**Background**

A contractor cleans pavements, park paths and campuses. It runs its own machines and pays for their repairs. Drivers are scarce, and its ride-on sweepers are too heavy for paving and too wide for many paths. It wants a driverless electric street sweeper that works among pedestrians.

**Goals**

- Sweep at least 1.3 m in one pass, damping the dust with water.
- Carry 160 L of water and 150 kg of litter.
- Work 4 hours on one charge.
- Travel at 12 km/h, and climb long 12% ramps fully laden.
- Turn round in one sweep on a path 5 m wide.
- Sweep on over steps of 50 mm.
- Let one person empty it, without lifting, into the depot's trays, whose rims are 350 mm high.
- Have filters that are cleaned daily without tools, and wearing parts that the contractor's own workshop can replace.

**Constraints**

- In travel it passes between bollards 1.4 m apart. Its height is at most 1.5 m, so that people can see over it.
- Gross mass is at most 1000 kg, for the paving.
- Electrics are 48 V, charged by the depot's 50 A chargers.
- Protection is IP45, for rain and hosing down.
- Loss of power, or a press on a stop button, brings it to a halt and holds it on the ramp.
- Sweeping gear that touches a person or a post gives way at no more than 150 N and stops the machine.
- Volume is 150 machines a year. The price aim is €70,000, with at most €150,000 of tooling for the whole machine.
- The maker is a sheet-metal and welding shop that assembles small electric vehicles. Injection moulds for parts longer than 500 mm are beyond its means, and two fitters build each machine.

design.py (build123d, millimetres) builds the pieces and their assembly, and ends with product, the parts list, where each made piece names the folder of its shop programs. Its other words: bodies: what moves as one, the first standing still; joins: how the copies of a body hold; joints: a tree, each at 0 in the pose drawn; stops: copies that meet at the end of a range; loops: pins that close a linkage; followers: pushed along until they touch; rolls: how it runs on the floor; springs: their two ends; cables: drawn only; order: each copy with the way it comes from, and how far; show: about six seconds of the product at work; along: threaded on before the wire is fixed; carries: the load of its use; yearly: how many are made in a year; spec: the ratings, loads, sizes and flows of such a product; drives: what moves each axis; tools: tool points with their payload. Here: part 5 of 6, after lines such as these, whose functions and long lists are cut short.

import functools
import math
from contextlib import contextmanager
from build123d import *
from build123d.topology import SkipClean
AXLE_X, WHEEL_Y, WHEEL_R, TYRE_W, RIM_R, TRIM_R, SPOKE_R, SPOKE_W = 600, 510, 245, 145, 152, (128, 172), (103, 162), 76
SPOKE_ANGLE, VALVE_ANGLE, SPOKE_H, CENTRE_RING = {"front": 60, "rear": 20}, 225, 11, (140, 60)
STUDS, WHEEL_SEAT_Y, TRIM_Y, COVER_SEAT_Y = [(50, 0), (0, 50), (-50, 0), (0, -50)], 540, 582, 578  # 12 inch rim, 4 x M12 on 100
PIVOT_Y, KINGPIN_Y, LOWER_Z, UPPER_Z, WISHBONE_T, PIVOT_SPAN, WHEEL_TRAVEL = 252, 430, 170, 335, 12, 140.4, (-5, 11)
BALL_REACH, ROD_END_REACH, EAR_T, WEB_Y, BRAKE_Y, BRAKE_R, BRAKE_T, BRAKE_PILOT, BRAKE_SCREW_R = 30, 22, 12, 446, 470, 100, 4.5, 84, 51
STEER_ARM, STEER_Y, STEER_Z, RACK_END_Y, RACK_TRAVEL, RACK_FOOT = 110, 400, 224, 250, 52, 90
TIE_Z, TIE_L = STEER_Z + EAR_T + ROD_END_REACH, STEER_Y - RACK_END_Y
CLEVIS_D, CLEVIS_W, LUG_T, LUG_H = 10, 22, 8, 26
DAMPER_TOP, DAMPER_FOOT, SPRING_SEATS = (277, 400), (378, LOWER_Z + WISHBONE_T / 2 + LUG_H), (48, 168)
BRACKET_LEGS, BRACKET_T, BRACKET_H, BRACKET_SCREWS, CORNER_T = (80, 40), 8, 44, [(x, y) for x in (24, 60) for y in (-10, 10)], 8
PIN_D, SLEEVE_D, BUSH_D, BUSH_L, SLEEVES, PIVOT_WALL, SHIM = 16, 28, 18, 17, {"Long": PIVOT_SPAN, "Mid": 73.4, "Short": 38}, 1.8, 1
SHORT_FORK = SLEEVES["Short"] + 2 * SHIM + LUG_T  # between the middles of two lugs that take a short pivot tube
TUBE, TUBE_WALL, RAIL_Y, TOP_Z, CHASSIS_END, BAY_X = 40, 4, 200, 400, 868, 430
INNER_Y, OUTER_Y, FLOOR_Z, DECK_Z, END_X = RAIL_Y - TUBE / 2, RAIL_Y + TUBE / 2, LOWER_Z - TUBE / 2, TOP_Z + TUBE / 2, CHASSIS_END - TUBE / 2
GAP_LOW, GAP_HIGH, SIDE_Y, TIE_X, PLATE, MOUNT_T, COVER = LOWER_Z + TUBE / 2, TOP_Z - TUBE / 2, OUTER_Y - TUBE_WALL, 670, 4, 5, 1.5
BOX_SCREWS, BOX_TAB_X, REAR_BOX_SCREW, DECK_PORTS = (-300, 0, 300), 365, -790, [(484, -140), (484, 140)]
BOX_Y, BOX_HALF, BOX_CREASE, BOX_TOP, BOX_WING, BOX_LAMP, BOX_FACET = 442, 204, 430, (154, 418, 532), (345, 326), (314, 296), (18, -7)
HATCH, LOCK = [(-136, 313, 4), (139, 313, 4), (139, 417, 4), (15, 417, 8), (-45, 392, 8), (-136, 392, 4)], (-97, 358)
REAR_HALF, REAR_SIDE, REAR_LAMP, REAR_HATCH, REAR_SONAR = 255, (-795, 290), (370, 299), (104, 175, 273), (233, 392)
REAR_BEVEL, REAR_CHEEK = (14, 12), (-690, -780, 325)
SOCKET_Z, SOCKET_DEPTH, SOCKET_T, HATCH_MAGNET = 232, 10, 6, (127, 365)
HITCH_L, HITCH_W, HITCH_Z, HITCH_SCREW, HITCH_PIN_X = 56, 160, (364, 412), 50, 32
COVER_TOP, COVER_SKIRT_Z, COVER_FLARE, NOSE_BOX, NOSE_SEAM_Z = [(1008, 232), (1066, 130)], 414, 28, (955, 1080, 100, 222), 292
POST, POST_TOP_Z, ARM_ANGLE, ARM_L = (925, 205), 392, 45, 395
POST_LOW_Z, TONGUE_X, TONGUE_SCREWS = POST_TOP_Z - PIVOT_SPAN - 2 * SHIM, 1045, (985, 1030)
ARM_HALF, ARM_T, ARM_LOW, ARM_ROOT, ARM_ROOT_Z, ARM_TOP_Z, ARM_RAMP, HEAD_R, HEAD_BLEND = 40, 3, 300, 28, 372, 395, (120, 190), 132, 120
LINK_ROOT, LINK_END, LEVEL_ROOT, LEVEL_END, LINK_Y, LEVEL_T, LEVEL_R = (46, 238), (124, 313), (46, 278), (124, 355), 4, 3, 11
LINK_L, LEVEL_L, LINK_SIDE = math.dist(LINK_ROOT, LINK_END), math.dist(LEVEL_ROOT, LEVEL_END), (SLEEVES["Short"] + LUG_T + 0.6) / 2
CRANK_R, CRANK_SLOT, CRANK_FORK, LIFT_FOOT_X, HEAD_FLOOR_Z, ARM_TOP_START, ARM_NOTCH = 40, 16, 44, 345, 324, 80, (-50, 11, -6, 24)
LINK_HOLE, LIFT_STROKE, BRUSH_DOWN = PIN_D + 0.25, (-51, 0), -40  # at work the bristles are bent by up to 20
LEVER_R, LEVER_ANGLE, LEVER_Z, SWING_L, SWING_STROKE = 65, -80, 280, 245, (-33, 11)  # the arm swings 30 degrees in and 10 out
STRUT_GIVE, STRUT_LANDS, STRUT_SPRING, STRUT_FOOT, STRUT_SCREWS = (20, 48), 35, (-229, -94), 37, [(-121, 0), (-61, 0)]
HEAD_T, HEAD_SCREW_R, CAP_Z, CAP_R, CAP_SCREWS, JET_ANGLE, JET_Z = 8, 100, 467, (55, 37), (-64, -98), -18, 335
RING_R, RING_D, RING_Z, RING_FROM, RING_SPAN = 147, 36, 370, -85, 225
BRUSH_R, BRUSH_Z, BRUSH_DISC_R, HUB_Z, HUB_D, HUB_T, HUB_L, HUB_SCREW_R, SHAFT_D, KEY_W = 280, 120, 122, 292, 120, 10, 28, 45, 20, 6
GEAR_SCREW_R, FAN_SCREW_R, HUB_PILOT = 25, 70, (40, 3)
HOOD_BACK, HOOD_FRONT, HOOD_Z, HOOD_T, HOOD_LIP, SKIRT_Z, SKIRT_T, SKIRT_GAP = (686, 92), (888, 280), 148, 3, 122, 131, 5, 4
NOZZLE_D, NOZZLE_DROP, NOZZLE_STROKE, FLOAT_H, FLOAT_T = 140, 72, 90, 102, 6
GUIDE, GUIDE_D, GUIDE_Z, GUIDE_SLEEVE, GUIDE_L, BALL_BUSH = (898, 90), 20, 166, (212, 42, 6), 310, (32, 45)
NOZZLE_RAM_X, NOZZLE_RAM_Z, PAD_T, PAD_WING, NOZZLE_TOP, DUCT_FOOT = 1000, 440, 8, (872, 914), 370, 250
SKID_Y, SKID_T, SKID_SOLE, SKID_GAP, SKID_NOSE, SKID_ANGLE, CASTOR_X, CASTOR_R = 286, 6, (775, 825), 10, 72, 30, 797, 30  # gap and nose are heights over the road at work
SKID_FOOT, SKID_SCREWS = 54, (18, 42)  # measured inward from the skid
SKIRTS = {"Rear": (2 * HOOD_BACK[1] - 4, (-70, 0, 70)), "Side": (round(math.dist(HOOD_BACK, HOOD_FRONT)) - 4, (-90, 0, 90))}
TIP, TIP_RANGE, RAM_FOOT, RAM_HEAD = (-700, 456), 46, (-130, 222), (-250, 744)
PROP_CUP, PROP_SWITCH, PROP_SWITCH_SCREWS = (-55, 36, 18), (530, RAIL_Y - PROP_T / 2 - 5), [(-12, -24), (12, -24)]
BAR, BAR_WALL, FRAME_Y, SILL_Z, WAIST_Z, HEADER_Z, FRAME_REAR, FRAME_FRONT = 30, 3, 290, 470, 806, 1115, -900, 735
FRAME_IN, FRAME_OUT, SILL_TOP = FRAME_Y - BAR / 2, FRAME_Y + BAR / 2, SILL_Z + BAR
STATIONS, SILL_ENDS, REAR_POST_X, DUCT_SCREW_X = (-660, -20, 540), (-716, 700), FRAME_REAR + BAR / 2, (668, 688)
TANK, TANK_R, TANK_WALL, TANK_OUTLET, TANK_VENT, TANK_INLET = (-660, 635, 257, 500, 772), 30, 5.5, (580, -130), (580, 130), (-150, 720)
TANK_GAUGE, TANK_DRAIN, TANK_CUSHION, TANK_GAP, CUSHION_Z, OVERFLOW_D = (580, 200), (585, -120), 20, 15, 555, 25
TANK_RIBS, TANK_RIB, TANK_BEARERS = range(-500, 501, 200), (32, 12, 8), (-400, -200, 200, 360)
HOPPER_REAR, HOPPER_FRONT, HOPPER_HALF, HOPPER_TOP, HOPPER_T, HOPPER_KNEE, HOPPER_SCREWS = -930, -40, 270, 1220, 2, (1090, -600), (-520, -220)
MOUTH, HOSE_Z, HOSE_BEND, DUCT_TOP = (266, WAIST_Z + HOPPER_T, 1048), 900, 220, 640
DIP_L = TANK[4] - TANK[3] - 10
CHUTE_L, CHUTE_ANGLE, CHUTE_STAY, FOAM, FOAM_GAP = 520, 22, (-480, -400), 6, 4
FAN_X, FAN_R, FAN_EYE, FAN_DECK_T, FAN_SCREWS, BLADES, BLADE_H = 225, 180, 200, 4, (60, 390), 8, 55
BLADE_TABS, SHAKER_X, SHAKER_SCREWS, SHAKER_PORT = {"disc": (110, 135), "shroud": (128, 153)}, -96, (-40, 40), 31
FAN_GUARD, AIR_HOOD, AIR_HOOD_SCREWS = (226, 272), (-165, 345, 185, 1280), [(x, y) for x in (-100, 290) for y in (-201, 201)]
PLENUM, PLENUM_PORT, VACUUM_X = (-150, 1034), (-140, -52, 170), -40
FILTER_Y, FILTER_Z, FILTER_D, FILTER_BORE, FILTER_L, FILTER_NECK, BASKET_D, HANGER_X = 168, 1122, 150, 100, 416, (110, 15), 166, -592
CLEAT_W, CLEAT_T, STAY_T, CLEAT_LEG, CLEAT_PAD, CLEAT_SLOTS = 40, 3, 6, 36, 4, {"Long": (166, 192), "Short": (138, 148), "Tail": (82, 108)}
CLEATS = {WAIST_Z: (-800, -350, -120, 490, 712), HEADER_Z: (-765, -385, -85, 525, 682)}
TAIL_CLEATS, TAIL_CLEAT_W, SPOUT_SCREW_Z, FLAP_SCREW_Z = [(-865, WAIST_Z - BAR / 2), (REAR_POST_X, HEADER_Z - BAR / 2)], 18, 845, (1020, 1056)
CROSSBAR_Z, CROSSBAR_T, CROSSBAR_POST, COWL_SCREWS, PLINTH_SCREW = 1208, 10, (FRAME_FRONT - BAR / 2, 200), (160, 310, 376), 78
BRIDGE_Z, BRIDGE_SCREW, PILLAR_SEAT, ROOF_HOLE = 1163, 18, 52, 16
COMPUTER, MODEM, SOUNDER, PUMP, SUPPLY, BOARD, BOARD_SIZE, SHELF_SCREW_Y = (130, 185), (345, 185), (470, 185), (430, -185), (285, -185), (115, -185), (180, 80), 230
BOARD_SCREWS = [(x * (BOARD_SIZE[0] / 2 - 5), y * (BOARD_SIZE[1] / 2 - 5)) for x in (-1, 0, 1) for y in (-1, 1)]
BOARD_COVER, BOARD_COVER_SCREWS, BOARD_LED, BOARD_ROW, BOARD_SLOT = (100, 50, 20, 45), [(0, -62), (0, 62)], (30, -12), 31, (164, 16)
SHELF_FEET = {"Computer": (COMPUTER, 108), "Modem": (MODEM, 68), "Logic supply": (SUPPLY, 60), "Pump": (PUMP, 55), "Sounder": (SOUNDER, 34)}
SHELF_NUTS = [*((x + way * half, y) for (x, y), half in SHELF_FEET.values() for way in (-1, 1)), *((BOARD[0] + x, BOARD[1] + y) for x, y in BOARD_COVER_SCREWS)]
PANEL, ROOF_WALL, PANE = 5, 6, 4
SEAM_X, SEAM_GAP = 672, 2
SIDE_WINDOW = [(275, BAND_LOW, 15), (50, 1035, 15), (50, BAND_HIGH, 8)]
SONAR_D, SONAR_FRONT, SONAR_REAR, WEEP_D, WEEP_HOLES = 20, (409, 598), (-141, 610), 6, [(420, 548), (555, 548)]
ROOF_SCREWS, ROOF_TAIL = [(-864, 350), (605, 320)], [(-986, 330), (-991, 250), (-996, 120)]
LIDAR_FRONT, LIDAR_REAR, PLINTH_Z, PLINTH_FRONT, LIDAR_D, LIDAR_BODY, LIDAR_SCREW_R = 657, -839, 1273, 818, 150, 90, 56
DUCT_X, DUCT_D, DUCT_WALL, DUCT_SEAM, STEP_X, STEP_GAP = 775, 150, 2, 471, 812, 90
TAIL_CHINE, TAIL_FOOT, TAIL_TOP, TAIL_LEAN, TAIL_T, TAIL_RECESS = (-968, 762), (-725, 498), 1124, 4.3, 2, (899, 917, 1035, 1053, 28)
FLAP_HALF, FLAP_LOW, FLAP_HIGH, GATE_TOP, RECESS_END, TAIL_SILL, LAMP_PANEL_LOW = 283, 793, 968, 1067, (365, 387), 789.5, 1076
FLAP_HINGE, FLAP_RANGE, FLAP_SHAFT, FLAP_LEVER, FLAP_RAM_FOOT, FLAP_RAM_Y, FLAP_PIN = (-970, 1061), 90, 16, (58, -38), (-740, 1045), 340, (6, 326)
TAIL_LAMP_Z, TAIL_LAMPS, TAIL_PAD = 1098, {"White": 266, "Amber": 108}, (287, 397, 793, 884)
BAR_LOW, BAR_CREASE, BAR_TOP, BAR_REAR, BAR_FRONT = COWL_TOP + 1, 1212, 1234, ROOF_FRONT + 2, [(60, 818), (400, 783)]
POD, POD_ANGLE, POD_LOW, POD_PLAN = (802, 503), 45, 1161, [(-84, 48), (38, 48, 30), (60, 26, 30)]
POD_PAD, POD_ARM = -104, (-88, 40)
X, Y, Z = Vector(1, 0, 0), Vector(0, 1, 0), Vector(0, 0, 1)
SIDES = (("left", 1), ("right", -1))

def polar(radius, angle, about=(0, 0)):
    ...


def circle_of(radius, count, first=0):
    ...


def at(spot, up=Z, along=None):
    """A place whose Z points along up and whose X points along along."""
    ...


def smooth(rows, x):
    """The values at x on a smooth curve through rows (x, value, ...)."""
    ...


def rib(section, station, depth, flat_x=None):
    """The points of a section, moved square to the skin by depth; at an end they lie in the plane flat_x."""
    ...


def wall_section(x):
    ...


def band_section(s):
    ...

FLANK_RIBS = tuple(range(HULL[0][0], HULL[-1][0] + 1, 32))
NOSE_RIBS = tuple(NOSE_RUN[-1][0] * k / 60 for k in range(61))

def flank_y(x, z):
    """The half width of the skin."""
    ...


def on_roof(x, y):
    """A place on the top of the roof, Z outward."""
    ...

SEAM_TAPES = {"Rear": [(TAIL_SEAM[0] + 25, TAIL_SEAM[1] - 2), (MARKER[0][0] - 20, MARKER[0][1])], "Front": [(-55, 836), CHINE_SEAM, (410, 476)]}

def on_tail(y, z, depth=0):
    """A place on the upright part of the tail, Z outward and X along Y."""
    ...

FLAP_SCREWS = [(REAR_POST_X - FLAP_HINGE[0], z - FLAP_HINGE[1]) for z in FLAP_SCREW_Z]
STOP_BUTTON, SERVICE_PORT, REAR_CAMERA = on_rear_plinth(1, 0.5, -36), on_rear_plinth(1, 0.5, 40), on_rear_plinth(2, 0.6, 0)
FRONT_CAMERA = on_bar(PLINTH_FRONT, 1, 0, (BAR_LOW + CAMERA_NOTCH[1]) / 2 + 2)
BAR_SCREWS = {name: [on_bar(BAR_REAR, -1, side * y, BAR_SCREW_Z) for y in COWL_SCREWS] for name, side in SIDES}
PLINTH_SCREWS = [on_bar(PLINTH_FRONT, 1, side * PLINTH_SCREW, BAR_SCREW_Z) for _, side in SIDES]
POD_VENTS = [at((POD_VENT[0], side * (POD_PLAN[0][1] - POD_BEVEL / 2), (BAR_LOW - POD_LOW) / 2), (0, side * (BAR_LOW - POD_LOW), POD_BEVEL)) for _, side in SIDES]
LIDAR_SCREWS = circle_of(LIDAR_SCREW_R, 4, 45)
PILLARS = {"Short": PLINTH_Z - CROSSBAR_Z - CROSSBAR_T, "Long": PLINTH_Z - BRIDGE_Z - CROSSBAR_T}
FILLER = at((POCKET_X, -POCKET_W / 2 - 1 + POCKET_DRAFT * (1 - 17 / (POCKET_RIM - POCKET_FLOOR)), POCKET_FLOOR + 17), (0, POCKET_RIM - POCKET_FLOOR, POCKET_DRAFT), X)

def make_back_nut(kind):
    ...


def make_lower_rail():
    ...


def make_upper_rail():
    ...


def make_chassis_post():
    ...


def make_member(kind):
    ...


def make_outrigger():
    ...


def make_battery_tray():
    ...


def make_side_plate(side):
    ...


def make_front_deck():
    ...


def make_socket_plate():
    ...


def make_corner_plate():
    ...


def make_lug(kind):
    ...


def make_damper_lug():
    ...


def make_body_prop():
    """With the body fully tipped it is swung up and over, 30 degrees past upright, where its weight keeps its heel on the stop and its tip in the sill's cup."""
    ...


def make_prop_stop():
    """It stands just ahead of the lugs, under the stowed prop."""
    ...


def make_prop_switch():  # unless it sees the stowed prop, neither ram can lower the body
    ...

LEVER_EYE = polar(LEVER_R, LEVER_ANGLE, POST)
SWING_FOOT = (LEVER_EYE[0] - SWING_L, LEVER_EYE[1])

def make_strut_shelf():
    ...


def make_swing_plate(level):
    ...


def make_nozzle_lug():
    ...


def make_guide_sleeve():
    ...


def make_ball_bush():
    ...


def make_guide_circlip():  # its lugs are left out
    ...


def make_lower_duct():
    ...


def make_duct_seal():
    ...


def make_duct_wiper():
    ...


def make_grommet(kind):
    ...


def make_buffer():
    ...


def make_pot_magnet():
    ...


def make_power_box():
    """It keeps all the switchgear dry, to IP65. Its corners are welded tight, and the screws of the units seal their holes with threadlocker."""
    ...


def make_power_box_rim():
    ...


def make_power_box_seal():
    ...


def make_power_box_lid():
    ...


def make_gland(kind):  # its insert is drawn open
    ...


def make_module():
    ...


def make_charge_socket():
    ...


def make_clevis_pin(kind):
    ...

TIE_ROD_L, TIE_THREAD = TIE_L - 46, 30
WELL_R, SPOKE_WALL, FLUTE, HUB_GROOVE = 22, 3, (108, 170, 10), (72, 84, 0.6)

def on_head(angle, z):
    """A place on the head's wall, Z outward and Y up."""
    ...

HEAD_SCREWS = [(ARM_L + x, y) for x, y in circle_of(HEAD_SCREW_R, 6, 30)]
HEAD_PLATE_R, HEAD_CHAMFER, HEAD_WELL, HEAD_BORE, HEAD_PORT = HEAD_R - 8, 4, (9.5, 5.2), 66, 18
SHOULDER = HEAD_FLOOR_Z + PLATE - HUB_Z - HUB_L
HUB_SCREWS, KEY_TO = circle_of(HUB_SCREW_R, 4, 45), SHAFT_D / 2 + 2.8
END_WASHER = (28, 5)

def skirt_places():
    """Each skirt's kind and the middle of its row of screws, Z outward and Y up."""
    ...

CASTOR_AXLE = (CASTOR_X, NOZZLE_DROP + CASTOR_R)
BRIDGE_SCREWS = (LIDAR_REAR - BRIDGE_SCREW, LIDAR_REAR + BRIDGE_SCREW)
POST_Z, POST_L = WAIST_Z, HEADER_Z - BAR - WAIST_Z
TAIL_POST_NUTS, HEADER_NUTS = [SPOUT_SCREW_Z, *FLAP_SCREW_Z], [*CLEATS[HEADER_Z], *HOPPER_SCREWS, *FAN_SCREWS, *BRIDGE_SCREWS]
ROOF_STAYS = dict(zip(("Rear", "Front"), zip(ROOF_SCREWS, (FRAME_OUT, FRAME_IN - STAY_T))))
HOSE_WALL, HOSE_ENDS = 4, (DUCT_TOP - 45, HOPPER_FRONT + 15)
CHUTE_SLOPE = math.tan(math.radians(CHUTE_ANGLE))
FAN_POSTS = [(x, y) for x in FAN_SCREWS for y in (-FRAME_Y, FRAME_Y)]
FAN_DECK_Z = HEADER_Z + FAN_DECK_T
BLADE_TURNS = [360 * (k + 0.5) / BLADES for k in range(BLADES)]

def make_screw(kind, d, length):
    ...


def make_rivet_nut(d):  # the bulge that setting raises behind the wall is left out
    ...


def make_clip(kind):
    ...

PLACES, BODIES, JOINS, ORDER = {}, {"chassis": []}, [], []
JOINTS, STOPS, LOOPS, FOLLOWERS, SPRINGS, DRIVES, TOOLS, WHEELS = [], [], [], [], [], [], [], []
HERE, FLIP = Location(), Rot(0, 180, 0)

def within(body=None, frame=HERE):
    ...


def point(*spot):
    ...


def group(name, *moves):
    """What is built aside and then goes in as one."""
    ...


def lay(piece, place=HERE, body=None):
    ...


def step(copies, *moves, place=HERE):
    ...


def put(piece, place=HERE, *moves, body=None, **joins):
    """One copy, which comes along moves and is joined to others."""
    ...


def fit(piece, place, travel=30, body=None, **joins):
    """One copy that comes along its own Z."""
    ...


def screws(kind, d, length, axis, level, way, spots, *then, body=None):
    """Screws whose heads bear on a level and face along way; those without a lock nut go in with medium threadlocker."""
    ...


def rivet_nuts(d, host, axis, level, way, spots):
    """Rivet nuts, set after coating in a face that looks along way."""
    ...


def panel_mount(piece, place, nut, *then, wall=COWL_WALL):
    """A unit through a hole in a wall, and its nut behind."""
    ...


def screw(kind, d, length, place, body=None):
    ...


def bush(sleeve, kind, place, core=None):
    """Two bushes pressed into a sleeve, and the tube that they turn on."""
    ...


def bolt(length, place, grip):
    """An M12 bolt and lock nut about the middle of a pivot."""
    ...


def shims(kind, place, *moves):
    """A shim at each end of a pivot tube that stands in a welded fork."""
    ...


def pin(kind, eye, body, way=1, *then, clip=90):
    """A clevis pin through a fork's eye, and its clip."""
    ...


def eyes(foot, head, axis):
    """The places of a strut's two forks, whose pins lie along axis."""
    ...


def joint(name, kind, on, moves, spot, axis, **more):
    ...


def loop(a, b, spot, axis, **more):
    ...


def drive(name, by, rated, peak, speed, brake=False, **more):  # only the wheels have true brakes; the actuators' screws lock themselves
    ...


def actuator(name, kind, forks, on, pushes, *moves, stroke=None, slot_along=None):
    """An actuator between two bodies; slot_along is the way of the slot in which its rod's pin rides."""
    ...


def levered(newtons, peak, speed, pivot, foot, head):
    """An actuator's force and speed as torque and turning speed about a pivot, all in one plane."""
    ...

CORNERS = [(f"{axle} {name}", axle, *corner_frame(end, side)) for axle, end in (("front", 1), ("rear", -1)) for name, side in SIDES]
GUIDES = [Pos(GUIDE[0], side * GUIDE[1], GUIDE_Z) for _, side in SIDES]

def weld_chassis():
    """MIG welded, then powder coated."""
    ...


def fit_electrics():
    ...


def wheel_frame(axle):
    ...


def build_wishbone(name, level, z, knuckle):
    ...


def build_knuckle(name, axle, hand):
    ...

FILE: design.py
def hang_corner(name, axle, hand):
    lower, upper, knuckle, link, rack = *(f"{name} {part}" for part in ("lower wishbone", "upper wishbone", "knuckle", "tie rod")), f"{axle} rack"
    case, ram, forks = f"{name} damper", f"{name} damper rod", eyes((0, *DAMPER_TOP), (0, *DAMPER_FOOT), X)
    top, foot = (at((0, *spot), X * -hand, Y) for spot in (DAMPER_TOP, DAMPER_FOOT))
    for z in (LOWER_Z, UPPER_Z):
        for way in (-1, 1):
            with within(frame=at((way * PIVOT_SPAN / 2, OUTER_Y + CORNER_T, z), Y, X * way)):
                fit("Pivot bracket", HERE)
                screws("Button", 8, 16, "z", BRACKET_T, 1, BRACKET_SCREWS)
    with group(f"{name} corner", Y * 60):
        build_wishbone(name, "lower", LOWER_Z, knuckle)
        motor = build_knuckle(name, axle, hand)
        put("Lock nut M12", Pos(0, KINGPIN_Y, LOWER_Z + BALL_REACH + EAR_T), Z * 18, Y * -60, body=knuckle)
        build_wishbone(name, "upper", UPPER_Z, knuckle)
        put("Lock nut M12", Pos(0, KINGPIN_Y, UPPER_Z - BALL_REACH - EAR_T) * FLIP, Z * -18, Y * -60, body=knuckle)
        with group(case, Plane(forks[0]).z_dir * -200):
            unit = step([lay("Damper", forks[0], case), lay("Road spring", forks[0] * Pos(0, 0, SPRING_SEATS[0]), case), lay("Damper rod", forks[1], ram)])
            for body, eye, place, holder in ((case, unit[0], top, "chassis"), (ram, unit[2], foot, lower)):
                with within(body):
                    bush(eye, "Short", place, holder)
        with within(lower):
            shims("Short", foot, Y * -40)
            bolt(80, foot, SHORT_FORK + LUG_T)
    for z in (LOWER_Z, UPPER_Z):
        bolt(180, at((0, PIVOT_Y, z), X * -hand, Y), PIVOT_SPAN + 2 * BRACKET_T)
    shims("Short", top, Z * 40)
    bolt(80, top, SHORT_FORK + LUG_T)
    x = hand * STEER_ARM
    with within(link), group(link, Z * 31, X * hand * 70):
        put("Tie rod", at((x, (RACK_END_Y + STEER_Y - TIE_ROD_L) / 2, TIE_Z), Y))
        for y, way, holder, nut, end in ((RACK_END_Y, 1, rack, "Inner jam nut", "Inner rod end"), (STEER_Y, -1, knuckle, "Jam nut", "Rod end")):
            fit(nut, at((x, y + way * 48, TIE_Z), Y * -way))
            step([lay(piece, at((x, y, TIE_Z), -Z, Y * way), body) for piece, body in ((end, link), (f"{end} stud", holder))], Y * way * -25)
    put("Lock nut M12", Pos(x, RACK_END_Y, STEER_Z) * FLIP, Z * -18, Vector(hand * 60, 60), body=rack)
    fit("Lock nut M12", Pos(x, STEER_Y, STEER_Z) * FLIP, 18, knuckle)
    joint(f"{name} suspension", "hinge", "chassis", lower, (0, PIVOT_Y, LOWER_Z), X, range=list(WHEEL_TRAVEL))  # it ends on stops inside the damper, which are left out
    joint(f"{name} upper pivot", "hinge", "chassis", upper, (0, PIVOT_Y, UPPER_Z), X)
    joint(f"{name} kingpin", "ball", lower, knuckle, (0, KINGPIN_Y, LOWER_Z), Z)
    joint(f"{name} rod end", "ball", rack, link, (x, RACK_END_Y, TIE_Z), Y)
    joint(f"{name} damper top", "hinge", "chassis", case, (0, *DAMPER_TOP), X)
    joint(f"{name} damper stroke", "slide", case, ram, (0, *DAMPER_TOP), Plane(forks[0]).z_dir)
    joint(f"{name} wheel", "hinge", knuckle, f"{name} wheel", (0, WHEEL_Y, WHEEL_R), Y)
    loop(upper, knuckle, (0, KINGPIN_Y, UPPER_Z), Z, type="ball")
    loop(link, knuckle, (x, STEER_Y, TIE_Z), Z, type="ball")
    loop(ram, lower, (0, *DAMPER_FOOT), X)
    SPRINGS.append({"copy": unit[1], **{end: [body, point((forks[0] * Pos(0, 0, z)).position)] for end, body, z in zip(("from", "to"), (case, ram), SPRING_SEATS)}})
    drive(f"{name} wheel", motor, 90, 200, 950, brake=True)


def fit_wheel(name, axle):
    with within(f"{name} wheel", wheel_frame(axle)):
        WHEELS.append([f"{name} wheel", step([lay("Rim"), lay("Tyre")], Z * 150)[1]])
        step([lay("Wheel nut", Pos(*stud, WHEEL_SEAT_Y)) for stud in STUDS], Z * 40)
        with group(f"{name} trim", Z * 30):
            cover = put("Spoke cover", Pos(0, 0, TRIM_Y))
            put("Trim ring", Pos(0, 0, TRIM_Y), Z * -30, glue=cover)
            fit("Centre ring", Pos(0, 0, TRIM_Y + SPOKE_H), glue=cover)
        screw("Cap", 8, 16, Pos(0, 0, COVER_SEAT_Y + SPOKE_WALL))
        fit("Hub plug", Pos(0, 0, TRIM_Y + SPOKE_H), press=cover)


def fit_hub(rotor):
    """The keyed hub on a motor's shaft, in the motor's frame."""
    put("Drive hub", Pos(0, 0, -SHOULDER - HUB_L), Z * -30, body=rotor)
    end = Pos(0, 0, -SHOULDER - HUB_L - HUB_PILOT[1]) * FLIP
    fit("Shaft washer", end, body=rotor)
    screw("Cap", 8, 25, end * Pos(0, 0, END_WASHER[1]), rotor)


def build_head(name, side, arm, band):
    brush, jet = f"{name} brush", on_head(side * JET_ANGLE, JET_Z)
    with within(arm):
        fit("Jet holder", jet)
        fit("Jet", jet * Pos(0, 0, 6))
        put("Jet nut", jet * Pos(0, 0, -ARM_T - 0.2) * FLIP, Plane(jet).z_dir * -110, Z * 90)
    with within(arm, Pos(ARM_L, 0, HEAD_FLOOR_Z + PLATE)):
        motor = step([lay("Brush motor"), lay("Brush shaft", HERE, brush)], Z * 110)
        screws("Cap", 5, 12, "z", -PLATE, -1, circle_of(GEAR_SCREW_R, 4, 45))
        fit_hub(brush)
    with within(arm):
        fit("Guard ring", Pos(ARM_L, 0, RING_Z) * Rot(0, 0, RING_FROM if side > 0 else -RING_FROM - RING_SPAN), 50, glue=band)
        with group(f"{name} head cover", Z * 70), within(frame=Pos(ARM_L, 0, ARM_TOP_Z)):
            put("Head plate")
            fit("Head cap", Pos(0, 0, HEAD_T))
            screws("Tapping", 4.8, 19, "z", 0, -1, [(x, 0) for x in CAP_SCREWS])
        screws("Cap", 5, 16, "z", ARM_TOP_Z + HEAD_T - HEAD_WELL[1], 1, HEAD_SCREWS)
    with within(brush, Pos(ARM_L, 0, HUB_Z)):
        copy = put("Brush", HERE, Z * -30)
        screws("Cap", 8, 20, "z", -12, -1, HUB_SCREWS)
    joint(brush, "hinge", arm, brush, (ARM_L, 0, HUB_Z), Z * -side)
    drive(brush, motor, 18, 36, 720)
    TOOLS.append({"on": copy, "at": point(ARM_L, 0, BRUSH_Z), "payload_kg": 0})


def bar_place(root, end, y):
    """The place of a link between two points (x, z), X along it."""
    run = Vector(end[0] - root[0], 0, end[1] - root[1])
    return at((root[0], y, root[1]), run.cross(Y), run)


def build_arm(name, side):
    """The arm with its link, level bars and lift actuator, in the frame of the swing post."""
    arm, link, level = (f"{name} {part}" for part in ("arm", "link", "level bar"))
    eye = lambda spot, y=LINK_Y: Pos(spot[0], y, spot[1])
    crank_place, boss = bar_place(LINK_ROOT, LINK_END, LINK_Y - LINK_SIDE), at(eye(LINK_END, 0).position, Y)
    foot = Pos(LIFT_FOOT_X, LINK_Y - LINK_SIDE, HEAD_FLOOR_Z + PLATE)
    forks = eyes((foot * Pos(0, 0, LUG_H)).position, (crank_place * Pos(LINK_L, 0, CRANK_R)).position, Y)
    with within(arm):
        band = put(f"Arm band {name}")
        fit("Foot lug", foot, weld=put("Head floor", Pos(ARM_L, 0, HEAD_FLOOR_Z), Z * -40, weld=band))
        with group(f"{name} arm top", Z * 60):
            top = put("Arm top", weld=band)
            put("Level lug", Pos(0, LINK_Y, 0), Z * -30, weld=top)
        rivet_nuts(5, top, "z", ARM_TOP_Z, 1, HEAD_SCREWS)
    with within(link), group(link, X * -105, Z * -110):
        sleeve = put("Mid sleeve", boss)
        put("Lift crank", crank_place, Y * -30, weld=sleeve)
        put("Lift link", bar_place(LINK_ROOT, LINK_END, LINK_Y + LINK_SIDE), Y * 30, weld=sleeve)
        bush(sleeve, "Mid", boss)
        case, ram, unit = actuator(f"{name} lift", "Lift", forks, arm, link, X * 60, stroke=LIFT_STROKE)
        pin("Level", forks[1], ram, -1, clip=0)  # the arm's weight keeps it at the near end of the crank's slot
    pin("Arm", eye(LINK_END, 0), arm, -side)
    pin("Level", forks[0], case, 1, Z * 60, clip=180)
    step([lay("Level bar", bar_place(LEVEL_ROOT, LEVEL_END, LINK_Y + way * (LUG_T + LEVEL_T + 0.6) / 2), level) for way in (-1, 1)], Vector(-100, 0, -100))
    pin("Level", eye(LEVEL_END), level, 1, X * -110, clip=0)
    build_head(name, side, arm, band)
    joint(f"{name} lift", "hinge", f"{name} yoke", link, eye(LINK_ROOT).position, -Y)
    joint(f"{name} arm pivot", "hinge", link, arm, boss.position, -Y)
    joint(level, "hinge", f"{name} yoke", level, eye(LEVEL_ROOT).position, -Y)
    loop(level, arm, eye(LEVEL_END).position, Y)
    drive(f"{name} lift stroke", unit, 1500, 2000, 6, brake=True)


def hang_arm(name, side):
    yoke, strut, frame = f"{name} yoke", f"{name} breakaway", Pos(POST[0], side * POST[1], 0) * Rot(0, 0, side * ARM_ANGLE)
    post, root = Pos(0, 0, (POST_TOP_Z + POST_LOW_Z) / 2), Pos(LINK_ROOT[0], LINK_Y, LINK_ROOT[1])
    swing = eyes(*((x, side * y, LEVER_Z) for x, y in (SWING_FOOT, LEVER_EYE)), Z)
    with within(frame=Pos(swing[0].position)):
        unit = step([lay("Breakaway strut"), lay("Breakaway spring", at(X * STRUT_SPRING[0], X)), lay("Breakaway rod", HERE, strut)], Z * 14, X * 530)
        screws("Cap", 8, 20, "z", -STRUT_FOOT - LUG_T, -1, STRUT_SCREWS)
        joint(strut, "slide", "chassis", strut, (0, 0, 0), X, range=[-STRUT_GIVE[0], STRUT_LANDS])
        SPRINGS.append({"copy": unit[1], "from": ["chassis", point(X * STRUT_SPRING[0])], "to": [strut, point(X * STRUT_SPRING[1])], "window": True})
    case, ram, unit = actuator(f"{name} swing", "Small", swing, strut, yoke, X * 400, stroke=SWING_STROKE)
    drive(f"{name} swing stroke", unit, 1500, 2000, 18, brake=True)
    pin("Clevis", swing[0], case, -1)
    with within(yoke, frame):
        with group(yoke, X * 60):
            sleeve = put("Long sleeve", post)
            put("Swing lever", Pos(0, 0, LEVER_Z) * Rot(0, 0, side * (LEVER_ANGLE - ARM_ANGLE)) * Rot(90 - 90 * side, 0, 0), Z * -40, weld=sleeve)
            plate = put("Yoke plate", Pos(0, LINK_Y, 0), X * 30, weld=sleeve)
            boss = fit("Short sleeve", at(root.position, Y), weld=plate)
            bush(sleeve, "Long", post, "chassis")
            bush(boss, "Short", at(root.position, Y))
            with group(f"{name} arm", X * 60):
                build_arm(name, side)
            pin("Link", root, f"{name} link", clip=180)
            pin("Level", Pos(LEVEL_ROOT[0], LINK_Y, LEVEL_ROOT[1]), f"{name} level bar", clip=180)
        with within("chassis"):
            shims("Long", post, Y * side * 40)
            bolt(180, post, POST_TOP_Z - POST_LOW_Z + 2 * LUG_T)
        joint(f"{name} swing", "hinge", "chassis", yoke, post.position, Z * side)
    pin("Clevis", swing[1], ram)

def hang_nozzle():
    pad_top = HOOD_Z + PAD_T
    forks = eyes((NOZZLE_RAM_X, 0, NOZZLE_RAM_Z), (NOZZLE_RAM_X, 0, pad_top + FLOAT_H), Y)
    with within("nozzle"), group("nozzle", Z * -320):
        hood = put("Nozzle hood")
        throat = fit("Nozzle tube", Pos(DUCT_X, 0, 0), weld=hood)
        pad = fit("Nozzle pad", Pos(0, 0, HOOD_Z), 230, weld=[hood, throat])
        lugs = [fit("Float lug", Pos(NOZZLE_RAM_X, side * (CLEVIS_W + FLOAT_T + 0.6) / 2, pad_top), weld=pad) for _, side in SIDES]
        for name, side in SIDES:
            with group(f"{name} skid", Z * 40):
                skid = put("Nozzle skid", Pos(0, side * (SKID_Y + SKID_T / 2), 0))
                put("Skid foot", Pos(sum(PAD_WING) / 2, side * SKID_Y, pad_top) * Rot(0, 0, 90 - 90 * side), Y * side * -30, weld=skid)
            screws("Button", 6, 12, "z", pad_top + SKID_T, 1, [(sum(PAD_WING) / 2, side * (SKID_Y - v)) for v in SKID_SCREWS])
        for _, side in SIDES:
            fit("Guide rod", Pos(GUIDE[0], side * GUIDE[1], pad_top))
            screws("Cap", 10, 25, "z", HOOD_Z, -1, [(GUIDE[0], side * GUIDE[1])])
        for kind, place in skirt_places():
            holes = [(u, 0) for u in SKIRTS[kind][1]]
            with within(frame=place):
                fit(f"{kind} skirt", HERE, 10)
                step([lay("Skirt spacer", Pos(hole)) for hole in holes], Z * 10)
                put(f"{kind} skirt strip", Pos(0, 0, SKIRT_GAP), Z * 2, Y * -90)
                screws("Button", 5, 20, "z", -HOOD_T, -1, holes)
                step([lay("Lock nut M5", Pos(*hole, SKIRT_GAP + HOOD_T)) for hole in holes], Z * 11)
        for name, side in SIDES:
            with within(frame=at((CASTOR_AXLE[0], side * SKID_Y, CASTOR_AXLE[1]), Y * side)):
                step([lay("Castor stud"), lay("Castor wheel", HERE, f"{name} castor")], Z * -20)
                fit("Lock nut M8", Pos(0, 0, SKID_T), 15)
                joint(f"{name} castor", "hinge", "nozzle", f"{name} castor", (0, 0, 0), Z)
        case, ram, unit = actuator("nozzle", "Small", forks, "chassis", "nozzle", Z * 30, stroke=(0, NOZZLE_STROKE), slot_along=-Z)
        hanger = pin("Float", forks[1], ram, clip=180)
    pin("Clevis", forks[0], case, -1, clip=0)
    joint("nozzle lift", "slide", "chassis", "nozzle", GUIDES[0].position, Z, range=[-NOZZLE_STROKE, 0])
    FOLLOWERS.append({"joint": "nozzle lift", "between": [lugs[0], hanger], "toward": -1})
    drive("nozzle stroke", unit, 1500, 2000, 18, brake=True)


def close_rear(magnets):
    face = -CHASSIS_END - COVER
    with group("rear box", X * -140):
        box = put("Rear box")
        for _, side in SIDES:
            put("Lid boss", Pos(REAR_BOX_SCREW, side * RAIL_Y, DECK_Z), Z * -30, weld=box)
        fit("Rear lamp", at((face, 0, REAR_LAMP[1]), -X, Y), glue=box)
        for _, side in SIDES:
            fit("Sonar", at((face - 1, side * REAR_SONAR[0], REAR_SONAR[1]), -X), 45, glue=box)
    screws("Button", 6, 30, "z", DECK_Z + REAR_BEVEL[0] + COVER, 1, [(REAR_BOX_SCREW, side * RAIL_Y) for _, side in SIDES])
    put("Hitch", Pos(face, 0, 0), X * -30)
    screws("Cap", 10, 25, "x", TUBE_WALL - CHASSIS_END, 1, [(side * HITCH_SCREW, TOP_Z) for _, side in SIDES], X * TUBE)
    fit("Hitch pin", Pos(face - HITCH_PIN_X, 0, HITCH_Z[1]))
    put("Charge hatch", Pos(-CHASSIS_END, 0, 0), X * -30, magnet=magnets)


def close_front():
    with group("front cover", X * 320):
        put("Upper nose box", HERE, Z * -50, weld=put("Front cover"))
    put("Lower nose box", HERE, X * 130)
    for _, side in SIDES:
        screws("Button", 5, 10, "y", side * NOSE_BOX[2], side, [(x, z) for x in TONGUE_SCREWS for z in (POST_TOP_Z + LUG_T / 2, POST_LOW_Z - LUG_T / 2)])


def close_side(name, side):
    with group(f"{name} box", Y * side * 260):
        box = put(f"Side box {name}")
        frame = put("Hatch frame", Pos(0, side * (BOX_Y - COVER - SOCKET_T / 2), 0), Y * side * -30, weld=box)
        for end in (1, -1):
            put("Box tab", at((end * BOX_WING[0], side * OUTER_Y, TOP_Z), Y * side, X * end), X * end * 30, weld=box)
        magnet = fit("Magnet", at((HATCH_MAGNET[0], side * (BOX_Y - COVER - 3), HATCH_MAGNET[1]), Y * side), glue=frame)
        fit("Side lamp", at((0, side * BOX_Y, BOX_LAMP[1]), Y * side, X), glue=box)
    screws("Button", 6, 16, "z", FLOOR_Z - COVER, -1, [(x, side * RAIL_Y) for x in BOX_SCREWS])
    screws("Button", 6, 16, "y", side * (OUTER_Y + CLEAT_T), side, [(-BOX_TAB_X, TOP_Z), (BOX_TAB_X, TOP_Z)])
    put("Hatch", Pos(0, side * (BOX_Y - COVER / 2), 0), Y * side * 30, magnet=magnet)
    fit("Lock", at((LOCK[0], side * BOX_Y, LOCK[1]), Y * side, X))


def weld_body_frame():
    """MIG welded, then powder coated."""
    lying, upright = lambda x, y, z, way=1: at((x, y, z), Z, Y * way), lambda x, side, z: at((x, side * FRAME_Y, z), Y * side, Z)
    sill_z, waist_z, header_z = SILL_Z + BAR / 2, WAIST_Z - BAR / 2, HEADER_Z - BAR / 2
    sills = step([lay("Sill", Pos(0, side * RAIL_Y, sill_z)) for _, side in SIDES])
    for x in (*STATIONS, *TANK_BEARERS):
        fit("Bearer", lying(x, 0, sill_z), 40, weld=sills)
    put("Prop cup", Pos(PROP_CUP[0], RAIL_Y, SILL_Z), Z * -30, weld=sills[0])
    waists, headers, lower, tails, hinges = [], [], [], [], []
    for (name, side), sill in zip(SIDES, sills):
        stubs = [fit("Bearer stub", lying(x, side * (RAIL_Y + BAR / 2), sill_z, side), 40, weld=sill) for x in STATIONS]
        posts = [put("Lower post", upright(x, side, SILL_TOP), Z * 30, weld=stub) for x, stub in zip(STATIONS, stubs)]
        lower.append(posts)
        waists.append(fit("Waist rail", Pos(0, side * FRAME_Y, waist_z), weld=posts))
        fit("Ram lug", Pos(RAM_HEAD[0], side * FRAME_Y, WAIST_Z - BAR) * FLIP, weld=waists[-1])
        posts = [put(piece, upright(x, side, POST_Z), Z * 30, weld=waists[-1]) for piece, x in (("Tail post", REAR_POST_X), *(("Upper post", x) for x in (RAM_HEAD[0], *STATIONS[1:])))]
        tails.append(posts[0])
        headers.append(fit("Header rail", Pos(0, side * FRAME_Y, header_z), weld=posts))
        for end in ROOF_STAYS:
            put(f"{end} roof stay {name}", HERE, Z * 30, weld=headers[-1])
        place = at((TIP[0], side * RAIL_Y, TIP[1]), Y * side)
        hinges.append((put("Short sleeve", place, Z * -30, weld=sill), "Short", place, "chassis"))
    put("Flap lug", HERE, Y * 40, weld=headers[0])
    stop = put("Tank stop", lying(STATIONS[0] - BAR, 0, CUSHION_Z), X * -40, weld=[posts[0] for posts in lower])
    for x in (REAR_POST_X, STATIONS[0], RAM_HEAD[0]):
        put("Cross bar", lying(x, 0, waist_z), Z * -40, weld=waists)
    shelf_bars = [put("Shelf bar", lying(x, 0, waist_z), Z * -40, weld=waists) for x in STATIONS[1:]]
    fit("Brow bar", lying(CROSSBAR_POST[0], 0, header_z), 40, weld=headers)
    for hinge in hinges:
        bush(*hinge)
    fit("Tank cushion", at((TANK[0] - TANK_GAP, 0, CUSHION_Z), X, Y), glue=stop)
    for bar, x in zip(shelf_bars, STATIONS[1:]):
        rivet_nuts(6, bar, "z", WAIST_Z, 1, [(x, -SHELF_SCREW_Y), (x, SHELF_SCREW_Y)])
    for k, (_, side) in enumerate(SIDES):
        rivet_nuts(6, sills[k], "z", SILL_TOP, 1, [(x, side * RAIL_Y) for x in DUCT_SCREW_X])
        rivet_nuts(6, waists[k], "z", WAIST_Z, 1, [(x, side * FRAME_Y) for x in CLEATS[WAIST_Z]])
        rivet_nuts(6, headers[k], "z", HEADER_Z, 1, [(x, side * FRAME_Y) for x in HEADER_NUTS])
        for rails, spot in zip((waists, headers), TAIL_CLEATS):
            rivet_nuts(6, rails[k], "y", side * FRAME_OUT, side, [spot])
        rivet_nuts(6, tails[k], "y", side * FRAME_OUT, side, [(REAR_POST_X, z) for z in TAIL_POST_NUTS])
        for post, x in zip(lower[k][1:], STATIONS[1:]):
            fit("Tank pad", at((x, side * FRAME_IN, sum(TANK[3:]) / 2), Y * -side, Z), glue=post)


def fit_hopper():
    with group("tank", X * 1400):
        tank = put("Tank")
        fit("Dip tube", Pos(*TANK_OUTLET, TANK[4]), DIP_L + 5, weld=tank)
        fit("Overflow", Pos(*TANK_VENT, TANK[4]), weld=tank)
        fit("Level sensor", Pos(*TANK_GAUGE, TANK[4]), DIP_L + 5, weld=tank)
        fit("Drain", Pos(*TANK_DRAIN, TANK[3]) * FLIP, weld=tank)
        fit("Tank fitting", at((TANK[0], *TANK_INLET), -X), weld=tank)
    with group("hopper", Z * 330):
        tub = put("Hopper tub")
        with group("hopper inlet", X * CHUTE_L):
            front = put("Hopper front", weld=tub)
            put("Spigot", Pos(HOPPER_FRONT, 0, HOSE_Z), X * 30, weld=front)
            chute = put("Chute", at((HOPPER_FRONT - HOPPER_T, 0, HOSE_Z), Y, (-1, 0, CHUTE_SLOPE)), X * -30, weld=front)
            stay = fit("Chute stay", HERE, weld=chute)
        plenum = fit("Plenum", HERE, 190, weld=[tub, front])
        rivet_nuts(5, plenum, "z", PLENUM[1] + CLEAT_T, 1, [(SHAKER_X, y) for y in SHAKER_SCREWS])
        hangers = [put("Filter hanger", at((HANGER_X - PLATE / 2, side * FILTER_Y, FILTER_Z), X * side, Y * side), Z * 120, weld=tub) for _, side in SIDES]
        for hanger, (_, side) in zip(hangers, SIDES):
            rivet_nuts(8, hanger, "x", HANGER_X, 1, [(side * FILTER_Y, FILTER_Z)])
        top = fit("Hopper top", HERE, 430, weld=[tub, front, stay, plenum, *hangers])
        for x in HOPPER_SCREWS:
            for _, side in SIDES:
                put("Hopper foot", at((x, side * HOPPER_HALF, HEADER_Z), Z, Y * side), Y * side * 30, weld=tub)
        rivet_nuts(5, top, "z", HOPPER_TOP, 1, AIR_HOOD_SCREWS[:2])
        put("Mouth seal", Pos(HOPPER_REAR, 0, 0), X * -30, glue=top)
        fit("Hood seal", Pos(AIR_HOOD[0] + HOPPER_T / 2, 0, HOPPER_TOP), glue=top)
        fit("Hood seal", at((HOPPER_FRONT, 0, HOPPER_TOP - FOAM), X, Z), glue=front)
    screws("Cap", 6, 16, "z", HEADER_Z + CLEAT_T, 1, [(x, side * FRAME_Y) for x in HOPPER_SCREWS for _, side in SIDES])
    fit("Shaker", Pos(SHAKER_X, 0, PLENUM[1] + CLEAT_T), 190)
    screws("Button", 5, 16, "z", PLENUM[1] + CLEAT_T + 4, 1, [(SHAKER_X, y) for y in SHAKER_SCREWS])
    for name, side in SIDES:
        place = at((PLENUM[0], side * FILTER_Y, FILTER_Z), -X)
        with group(f"{name} filter", X * (-FILTER_NECK[1] - 1), Z * -200, X * -820):
            put("Filter", place)
            fit("Leaf screen", place, FILTER_L)
        put("Filter knob", place * Pos(0, 0, FILTER_L + 3), X * -42, Z * -200, X * -350)


def fit_controls():
    with group("shelf", Z * 12, X * 800), within(frame=Pos(0, 0, WAIST_Z + CLEAT_T)):
        shelf = put("Shelf", Pos(0, 0, -CLEAT_T))
        rivet_nuts(5, shelf, "z", 0, 1, SHELF_NUTS)
        for x, y in BOARD_SCREWS:
            put("Standoff", Pos(BOARD[0] + x, BOARD[1] + y, -CLEAT_T), Z * -15, press=shelf)
        fit("Sweeping board", Pos(*BOARD, 10 - CLEAT_T))
        screws("Pan", 3, 6, "z", 11.6 - CLEAT_T, 1, [(BOARD[0] + x, BOARD[1] + y) for x, y in BOARD_SCREWS])
        with within(frame=Pos(*BOARD, 0)):
            with group("board cover", Z * 50):
                cover = put("Board cover")
                fit("Light pipe", Pos(*BOARD_LED, BOARD_COVER[3]), 40, press=cover)
                for y in (-BOARD_ROW, BOARD_ROW):
                    fit("Board grommet", Pos(0, y, BOARD_COVER[3] - HOPPER_T), snap=cover)
            screws("Button", 5, 12, "z", HOPPER_T, 1, BOARD_COVER_SCREWS)
        for piece, ((x, y), half) in SHELF_FEET.items():
            fit(piece, Pos(x, y, 0))
            screws("Button", 5, 16, "z", 3, 1, [(x - half, y), (x + half, y)])
    screws("Button", 6, 16, "z", WAIST_Z + CLEAT_T, 1, [(x, y) for x in STATIONS[1:] for y in (-SHELF_SCREW_Y, SHELF_SCREW_Y)])


def fit_air_path():
    with group("duct", X * 70):
        duct = put("Upper duct", Pos(DUCT_X, 0, 0))
        fit("Tank cushion", at((TANK[1] + TANK_GAP, 0, CUSHION_Z), -X, Y), glue=put("Duct plate", HERE, X * -60, weld=duct))
        with group("hose", Z * 50):
            hose = put("Hose")
            put("Hose clamp", Pos(DUCT_X, 0, HOSE_ENDS[0] + 25), Z * -40, clamp=hose)
            put("Hose clamp", at((HOSE_ENDS[1] + 25, 0, HOSE_Z), X, Y), X * -40, clamp=hose)
    screws("Cap", 6, 16, "z", SILL_TOP + CLEAT_T, 1, [(x, y) for x in DUCT_SCREW_X for y in (-RAIL_Y, RAIL_Y)])
    with group("fan", Z * 140):
        deck = put("Fan deck", Pos(0, 0, HEADER_Z))
        for turn in (0, 180):
            for piece in ("Scroll", "Fan guard"):
                fit(piece, Pos(FAN_X, 0, FAN_DECK_Z) * Rot(0, 0, turn), 110, weld=deck)
        with within(frame=Pos(FAN_X, 0, HEADER_Z) * FLIP):
            motor = step([lay("Fan motor"), lay("Fan shaft", HERE, "impeller")], Z * 50)
            screws("Cap", 8, 16, "z", -FAN_DECK_T, -1, circle_of(FAN_SCREW_R, 4, 45))
            fit_hub("impeller")
        with within("impeller", Pos(FAN_X, 0, HEADER_Z + SHOULDER + HUB_L)):
            with group("impeller", Z * 70):
                plate = put("Impeller disc")
                blades = [fit("Blade", Pos(0, 0, CLEAT_T) * Rot(0, 0, turn), weld=plate) for turn in BLADE_TURNS]
                fit("Impeller shroud", Pos(0, 0, CLEAT_T + BLADE_H), weld=blades)
            screws("Cap", 8, 12, "z", CLEAT_T, 1, HUB_SCREWS)
    step([lay("Fan spacer", Pos(*spot, FAN_DECK_Z)) for spot in FAN_POSTS], Z * 30)
    with group("fan lid", X * 3, Z * 30):
        lid = put("Fan lid", Pos(0, 0, HOPPER_TOP - FAN_DECK_T))
        rivet_nuts(5, lid, "z", HOPPER_TOP, 1, AIR_HOOD_SCREWS[2:])
        fit("Hood seal", Pos(AIR_HOOD[1] - HOPPER_T / 2, 0, HOPPER_TOP), glue=lid)
    screws("Cap", 6, 120, "z", HOPPER_TOP, 1, FAN_POSTS)
    with group("air hood", Z * 70):
        fit("Hood grommet", at((SHAKER_X, HOPPER_T - AIR_HOOD[2], HOPPER_TOP + SHAKER_PORT), -Y), snap=put("Air hood", Pos(0, 0, HOPPER_TOP)))
        panel_mount("Vacuum sensor", at((VACUUM_X, AIR_HOOD[2], HOPPER_TOP + SHAKER_PORT), Y), "Panel", wall=HOPPER_T)
    screws("Button", 5, 12, "z", HOPPER_TOP + HOPPER_T, 1, AIR_HOOD_SCREWS)
    joint("fan", "hinge", "body", "impeller", (FAN_X, 0, HEADER_Z), Z)
    drive("fan", motor, 4, 8, 21600)


def tail_cleat(spot, side, face, panel):
    """A cleat from a screw in a rail's side to the panel whose outside is face."""
    hole, out = Vector(spot[0], side * (FRAME_OUT + CLEAT_T), spot[1]), Plane(face).z_dir
    put("Tail cleat", at(hole + out * ((face.position - hole).dot(out) - TAIL_T), Y * -side, out), out * -30, glue=panel)


def fit_tail():
    hinge, (x0, z0), (x1, z1) = Pos(FLAP_HINGE[0], 0, FLAP_HINGE[1]), TAIL_FOOT, TAIL_CHINE
    with group("tail", X * -130):
        tail = put("Lower tail panel")
        put("Spout", HERE, X * 30, weld=tail)
        for _, side in SIDES:
            tail_cleat(TAIL_CLEATS[0], side, at((x1, 0, z1), (z0 - z1, 0, x1 - x0)), tail)
    for _, side in SIDES:
        screws("Button", 6, 16, "y", side * (FRAME_OUT + TAIL_T), side, [(REAR_POST_X, SPOUT_SCREW_Z)])
    with within("flap"), group("flap", X * -90):
        skin = put("Gate skin")
        cheeks = [put("Flap cheek", Pos(0, y, 0), X * 50, weld=skin) for y in (-FLAP_HALF, 0, FLAP_HALF)]
        put("Flap skin", HERE, X * -40, weld=cheeks)
        put("Flap shaft", hinge, Y * 720, weld=cheeks)
        put("Flap door", HERE, X * 30, weld=cheeks)
        for name, side in SIDES:
            put(f"Recess end {name}", HERE, X * -40, weld=skin)
        for _, side in SIDES:
            fit("Tail pad", on_tail(side * sum(TAIL_PAD[:2]) / 2, sum(TAIL_PAD[2:]) / 2), glue=skin)
            with within(frame=hinge * Pos(0, side * (FRAME_OUT - 7.2), 0)):
                put("Shaft collar", HERE, Y * side * 110)
                screws("Set", 6, 8, "z", FLAP_SHAFT / 2 + 8, 1, [(0, 0)])
    with within(frame=hinge):
        for name, side in SIDES:
            with group(f"{name} flap bearing", Y * side * 110):
                fit("Flap bush", at(Y * side * FRAME_OUT, Y * -side), press=put("Flap bearing", Pos(0, side * (FRAME_OUT + 5), 0)))
            screws("Cap", 6, 25, "y", side * (FRAME_OUT + 10), side, FLAP_SCREWS)
        with within("flap"):
            with group("flap lever", Y * 90):
                hub = put("Flap hub")
                put("Flap lever", Pos(0, FLAP_RAM_Y, 0) * Rot(0, -FLAP_LEVER[1], 0), Y * 30, weld=hub)
            fit("Flap pin", Pos(0, FLAP_PIN[1], -SLEEVE_D / 2), press=hub)
    eye = polar(*FLAP_LEVER, FLAP_HINGE)
    forks = eyes(*((x, FLAP_RAM_Y, z) for x, z in (FLAP_RAM_FOOT, eye)), Y)
    case, ram, unit = actuator("flap ram", "Small", forks, "body", "flap", Z * -50, Y * 80)
    pin("Clevis", forks[0], case, clip=0)
    pin("Clevis", forks[1], ram, clip=0)
    joint("flap", "hinge", "body", "flap", hinge.position, Y, range=[0, FLAP_RANGE])
    drive("flap", unit, *levered(1500, 2000, 18, FLAP_HINGE, FLAP_RAM_FOOT, eye), brake=True)
    with group("lamp panel", X * -130):
        head = put("Upper tail panel")
        for _, side in SIDES:
            tail_cleat(TAIL_CLEATS[1], side, on_tail(0, TAIL_LAMP_Z), head)
            for colour, y in TAIL_LAMPS.items():
                fit(f"{colour} tail lamp", on_tail(side * y, TAIL_LAMP_Z), glue=head)
        fit("Lamp mask", on_tail(0, TAIL_LAMP_Z), glue=head)
    for _, side in SIDES:
        screws("Button", 6, 16, "y", side * (FRAME_OUT + CLEAT_T), side, TAIL_CLEATS)


def cleat_place(x, z, side):
    """A cleat on a rail's top, turned and slid until its leg lies on the panel behind it."""
    section, stations = (band_section, NOSE_RIBS[:12]) if x > SEAM_X else (wall_section, FLANK_RIBS)
    ribs = [rib(section, station, PANEL + PANE * (x > SIDE_WINDOW[0][0]) + CLEAT_PAD - 0.3) for station in stations]
    rows, hole = [tuple(a + (b - a) * ((z - 5 - a.Z) / (b.Z - a.Z)))[:2] for a, b in ribs], Vector(x, FRAME_Y, z)
    spot = hole
    for _ in range(4):
        a, b = (Vector(u, *smooth(rows, u), z) for u in (spot.X - CLEAT_W / 2, spot.X + CLEAT_W / 2))
        out = Z.cross(b - a).normalized()
        spot = hole + out * (a - hole).dot(out)
    return at((spot.X, side * spot.Y, z), Z, (out.X, side * out.Y, 0))


def bond_cleat(x, z, side, panel):
    place, inward = cleat_place(x, z, side), Y * side * -30
    put("Short cleat" if x < STATIONS[0] else "Long cleat", place, inward, glue=put("Cleat pad", place, inward, glue=panel))


def hang_panels():
    """The lower cleats' screws go down through the holes in the header rail."""
    through = {WAIST_Z: [Z * (HEADER_Z - WAIST_Z)], HEADER_Z: []}
    for name, side in SIDES:
        inward = Y * side * -30
        with group(f"{name} flank", Y * side * 230):
            upper = put(f"Upper flank {name}")
            lower = put(f"Lower flank {name}", HERE, Y * side * 30, X * -30)
            put(f"Side marker {name}", HERE, inward, glue=[upper, lower])
            window = put(f"Side window {name}", HERE, inward, glue=upper)
            put(f"Dash lamp {name}", HERE, inward, glue=window)
            for end in SEAM_TAPES:
                put(f"{end} seam tape {name}", HERE, inward, glue=[upper, lower])
            for z, panel in zip(CLEATS, (lower, upper)):
                for x in CLEATS[z][:-1]:
                    bond_cleat(x, z, side, window if x > SIDE_WINDOW[0][0] else panel)
            for (x, z), panel in ((SONAR_FRONT, upper), (SONAR_REAR, lower)):
                fit("Sonar", at((x, side * (flank_y(x, z) + 12), z), Y * side), 50, glue=panel)
        for z, stations in CLEATS.items():
            screws("Button", 6, 16, "z", z + CLEAT_T, 1, [(x, side * FRAME_Y) for x in stations[:-1]], *through[z])
    with group("nose", X * 110, Z * 30, X * 200):
        window = put("Front window")
        chin = put("Chin", HERE, X * 30, glue=window)
        fit("Cowl", HERE, glue=put("Brow", HERE, X * 30, glue=window))
        for piece in ("Head lamp", "Display"):
            put(piece, HERE, X * -30, glue=window)
        for name, side in SIDES:
            put(f"Step {name}", HERE, Z * -30, glue=chin)
            for z, stations in CLEATS.items():
                bond_cleat(stations[-1], z, side, window)
    for z, stations in CLEATS.items():
        screws("Button", 6, 16, "z", z + CLEAT_T, 1, [(stations[-1], side * FRAME_Y) for _, side in SIDES], *through[z])


def fit_lidar(x, kind):
    """A lidar on four pillars, which stand on a plate of the frame."""
    with within(frame=Pos(x, 0, PLINTH_Z)):
        with group(f"lidar on {kind.lower()} pillars", Z * 30):
            put("Lidar")
            step([lay(f"{kind} pillar", Pos(spot)) for spot in LIDAR_SCREWS], Z * -12)
        screws("Cap", 4, 20, "z", -PILLARS[kind] - CROSSBAR_T, -1, LIDAR_SCREWS)


def fit_roof():
    posts = [(CROSSBAR_POST[0], side * CROSSBAR_POST[1]) for _, side in SIDES]
    step([lay("Crossbar spacer", Pos(*spot, HEADER_Z)) for spot in posts], Z * 30)
    with group("crossbar", Z * 30):
        crossbar = put("Crossbar", Pos(0, 0, CROSSBAR_Z))
        fit_lidar(LIDAR_FRONT, "Short")
    screws("Cap", 8, 120, "z", CROSSBAR_Z + CROSSBAR_T, 1, posts)
    step([lay("Lock nut M8", Pos(*spot, HEADER_Z - BAR_WALL) * FLIP) for spot in posts], Z * -40, X * -100, Z * 300)
    for name, side in SIDES:
        pod = at((POD[0], side * POD[1], BAR_LOW), -Z, polar(1, side * POD_ANGLE))
        put("Pod pad", pod * Pos(POD_PAD, 0, BAR_LOW - CROSSBAR_Z - CROSSBAR_T), Z * 30, glue=crossbar)
        with group(f"{name} pod", Z * 80):
            cover = put(f"Bar cover {name}")
            with group(f"{name} pod floor", Z * -30):
                floor = put("Pod floor", pod, glue=cover)
                for place in POD_VENTS:
                    fit("Pod vent", pod * place, glue=floor)
                panel_mount("Fisheye", pod * Pos(0, 0, BAR_LOW - POD_LOW), "Fisheye")
        for place in BAR_SCREWS[name]:
            screw("Button", 5, 12, place)
    posts = [(x, side * FRAME_Y) for x in BRIDGE_SCREWS for _, side in SIDES]
    step([lay("Bridge spacer", Pos(*spot, HEADER_Z)) for spot in posts], Z * 30)
    with group("lidar bridge", Z * 30):
        put("Lidar bridge", Pos(LIDAR_REAR, 0, BRIDGE_Z))
        fit_lidar(LIDAR_REAR, "Long")
    screws("Cap", 6, 70, "z", BRIDGE_Z + CROSSBAR_T, 1, posts)
    with group("roof", Z * 200):
        roof = put("Roof")
        put("Filler pocket", HERE, Z * -30, glue=roof)
        panel_mount("Filler coupling", FILLER, "Filler", Z * 70)
        with group("rear plinth", Z * 60):
            plinth = put("Rear plinth")
            fit("Status ring", Pos(LIDAR_REAR, 0, PLINTH_Z), glue=plinth)
            for piece, place in (("Stop button", STOP_BUTTON), ("Service port", SERVICE_PORT), ("Rear camera", REAR_CAMERA)):
                panel_mount(piece, place, "Panel")
        JOINS.append([plinth, roof, "glue"])
    for x, y in ROOF_SCREWS:
        for _, side in SIDES:
            fit("Roof bush", on_roof(x, side * y))
            fit("Roof sleeve", on_roof(x, side * y) * Pos(0, 0, 0.08))
            screw("Button", 6, 16, on_roof(x, side * y) * Pos(0, 0, 1.08))
    with group("front plinth", Z * 130):
        plinth = put("Front plinth")
        fit("Status ring", Pos(LIDAR_FRONT, 0, PLINTH_Z), glue=plinth)
        fit("Front camera", FRONT_CAMERA, 40, glue=plinth)
    for place in PLINTH_SCREWS:
        screw("Button", 5, 12, place)


def mount_body():
    with within("body"), group("body", Z * 100):
        weld_body_frame()
        fit_hopper()
        fit_controls()
        fit_air_path()
        fit_tail()
    joint("tip", "hinge", "chassis", "body", (TIP[0], 0, TIP[1]), -Y, range=[0, TIP_RANGE])
    for name, side in SIDES:
        hinge = at((TIP[0], side * RAIL_Y, TIP[1]), Y * side)
        shims("Short", hinge, X * -60)
        bolt(80, hinge, TUBE + 2 * LUG_T)
        forks = eyes(*((x, side * FRAME_Y, z) for x, z in (RAM_FOOT, RAM_HEAD)), Y * side)
        case, ram, unit = actuator(f"{name} ram", "Tip", forks, "chassis", "body", X * -70, Y * side * 100)
        pin("Ram", forks[0], case, clip=0)
        pin("Ram", forks[1], ram, clip=0)
    drive("tip", unit, *levered(2 * 6000, 2 * 8000, 18, TIP, RAM_FOOT, RAM_HEAD), brake=True)  # two rams work in step; one is named, with the force of both
    with within("body"):
        hang_panels()
        fit_roof()


def assemble():
    magnets = weld_chassis()
    fit_electrics()
    for name, axle, frame, hand in CORNERS:
        with within(frame=frame):
            hang_corner(name, axle, hand)
    for name, side in SIDES:
        hang_arm(name, side)
    hang_nozzle()
    close_rear(magnets)
    mount_body()
    close_front()
    for name, side in SIDES:
        close_side(name, side)
    for name, axle, frame, _ in CORNERS:
        with within(frame=frame):
            fit_wheel(name, axle)


def placed(name, piece):
    return [place * piece for place in PLACES[name]]


assemble()

if __name__ == "__main__":
    assembly = Compound(children=[
        *placed("Lower rail", make_lower_rail()),  # Lower rail
        *placed("Rack member", make_member("Rack")),  # Rack member
        *placed("Cross member", make_member("Cross")),  # Cross member
        *placed("Battery tray", make_battery_tray()),  # Battery tray
        *placed("Chassis post", make_chassis_post()),  # Chassis post
        *placed("Side plate left", make_side_plate(1)),  # Side plate left

        *placed("Upper rail", make_upper_rail()),  # Upper rail
        *placed("Outrigger", make_outrigger()),  # Outrigger
        *placed("Ram lug", make_lug("Ram")),  # Ram lug
        *placed("Inner hinge lug", make_lug("Inner hinge")),  # Inner hinge lug
        *placed("Side plate right", make_side_plate(-1)),  # Side plate right
        *placed("Hitch member", make_member("Hitch")),  # Hitch member
        *placed("Socket plate", make_socket_plate()),  # Socket plate
        *placed("Corner plate", make_corner_plate()),  # Corner plate
        *placed("Damper lug", make_damper_lug()),  # Damper lug
        *placed("Outer hinge lug", make_lug("Outer hinge")),  # Outer hinge lug
        *placed("Strut shelf", make_strut_shelf()),  # Strut shelf
        *placed("Prop lug", make_lug("Prop")),  # Prop lug
        *placed("Prop stop", make_prop_stop()),  # Prop stop
        *placed("Lower swing plate", make_swing_plate("Lower")),  # Lower swing plate
        *placed("Guide sleeve", make_guide_sleeve()),  # Guide sleeve
        *placed("Upper swing plate", make_swing_plate("Upper")),  # Upper swing plate
        *placed("Nozzle lug", make_nozzle_lug()),  # Nozzle lug
        *placed("Front deck", make_front_deck()),  # Front deck
        *placed("Lower duct", make_lower_duct()),  # Lower duct
        *placed("Ball bush", make_ball_bush()),  # Ball bush
        *placed("Guide circlip", make_guide_circlip()),  # Guide circlip
        *placed("Deck grommet", make_grommet("Deck")),  # Deck grommet
        *placed("Duct seal", make_duct_seal()),  # Duct seal
        *placed("Duct wiper", make_duct_wiper()),  # Duct wiper
        *placed("Body prop", make_body_prop()),  # Body prop
        *placed("Prop switch", make_prop_switch()),  # Prop switch
        *placed("Clevis pin", make_clevis_pin("Clevis")),  # Clevis pin
        *placed("Clevis clip", make_clip("Clevis")),  # Clevis clip
        *placed("Rivet nut M6", make_rivet_nut(6)),  # Rivet nut M6
        *placed("Rivet nut M8", make_rivet_nut(8)),  # Rivet nut M8
        *placed("Buffer", make_buffer()),  # Buffer
        *placed("Lamp grommet", make_grommet("Lamp")),  # Lamp grommet
        *placed("Charge socket", make_charge_socket()),  # Charge socket
        *placed("Cap screw M5x10", make_screw("Cap", 5, 10)),  # Cap screw M5x10
        *placed("Pot magnet", make_pot_magnet()),  # Pot magnet
        *placed("Brush inverter", make_module()),  # Brush inverter
        *placed("Traction inverter", make_module()),  # Traction inverter
        *placed("Converter", make_module()),  # Converter
        *placed("Power box", make_power_box()),  # Power box
        *placed("Power box rim", make_power_box_rim()),  # Power box rim
        *placed("Power box seal", make_power_box_seal()),  # Power box seal
        *placed("Large gland", make_gland("Large")),  # Large gland
        *placed("Small gland", make_gland("Small")),  # Small gland
        *placed("Gland nut", make_back_nut("Gland")),  # Gland nut
        *placed("Power box lid", make_power_box_lid()),  # Power box lid
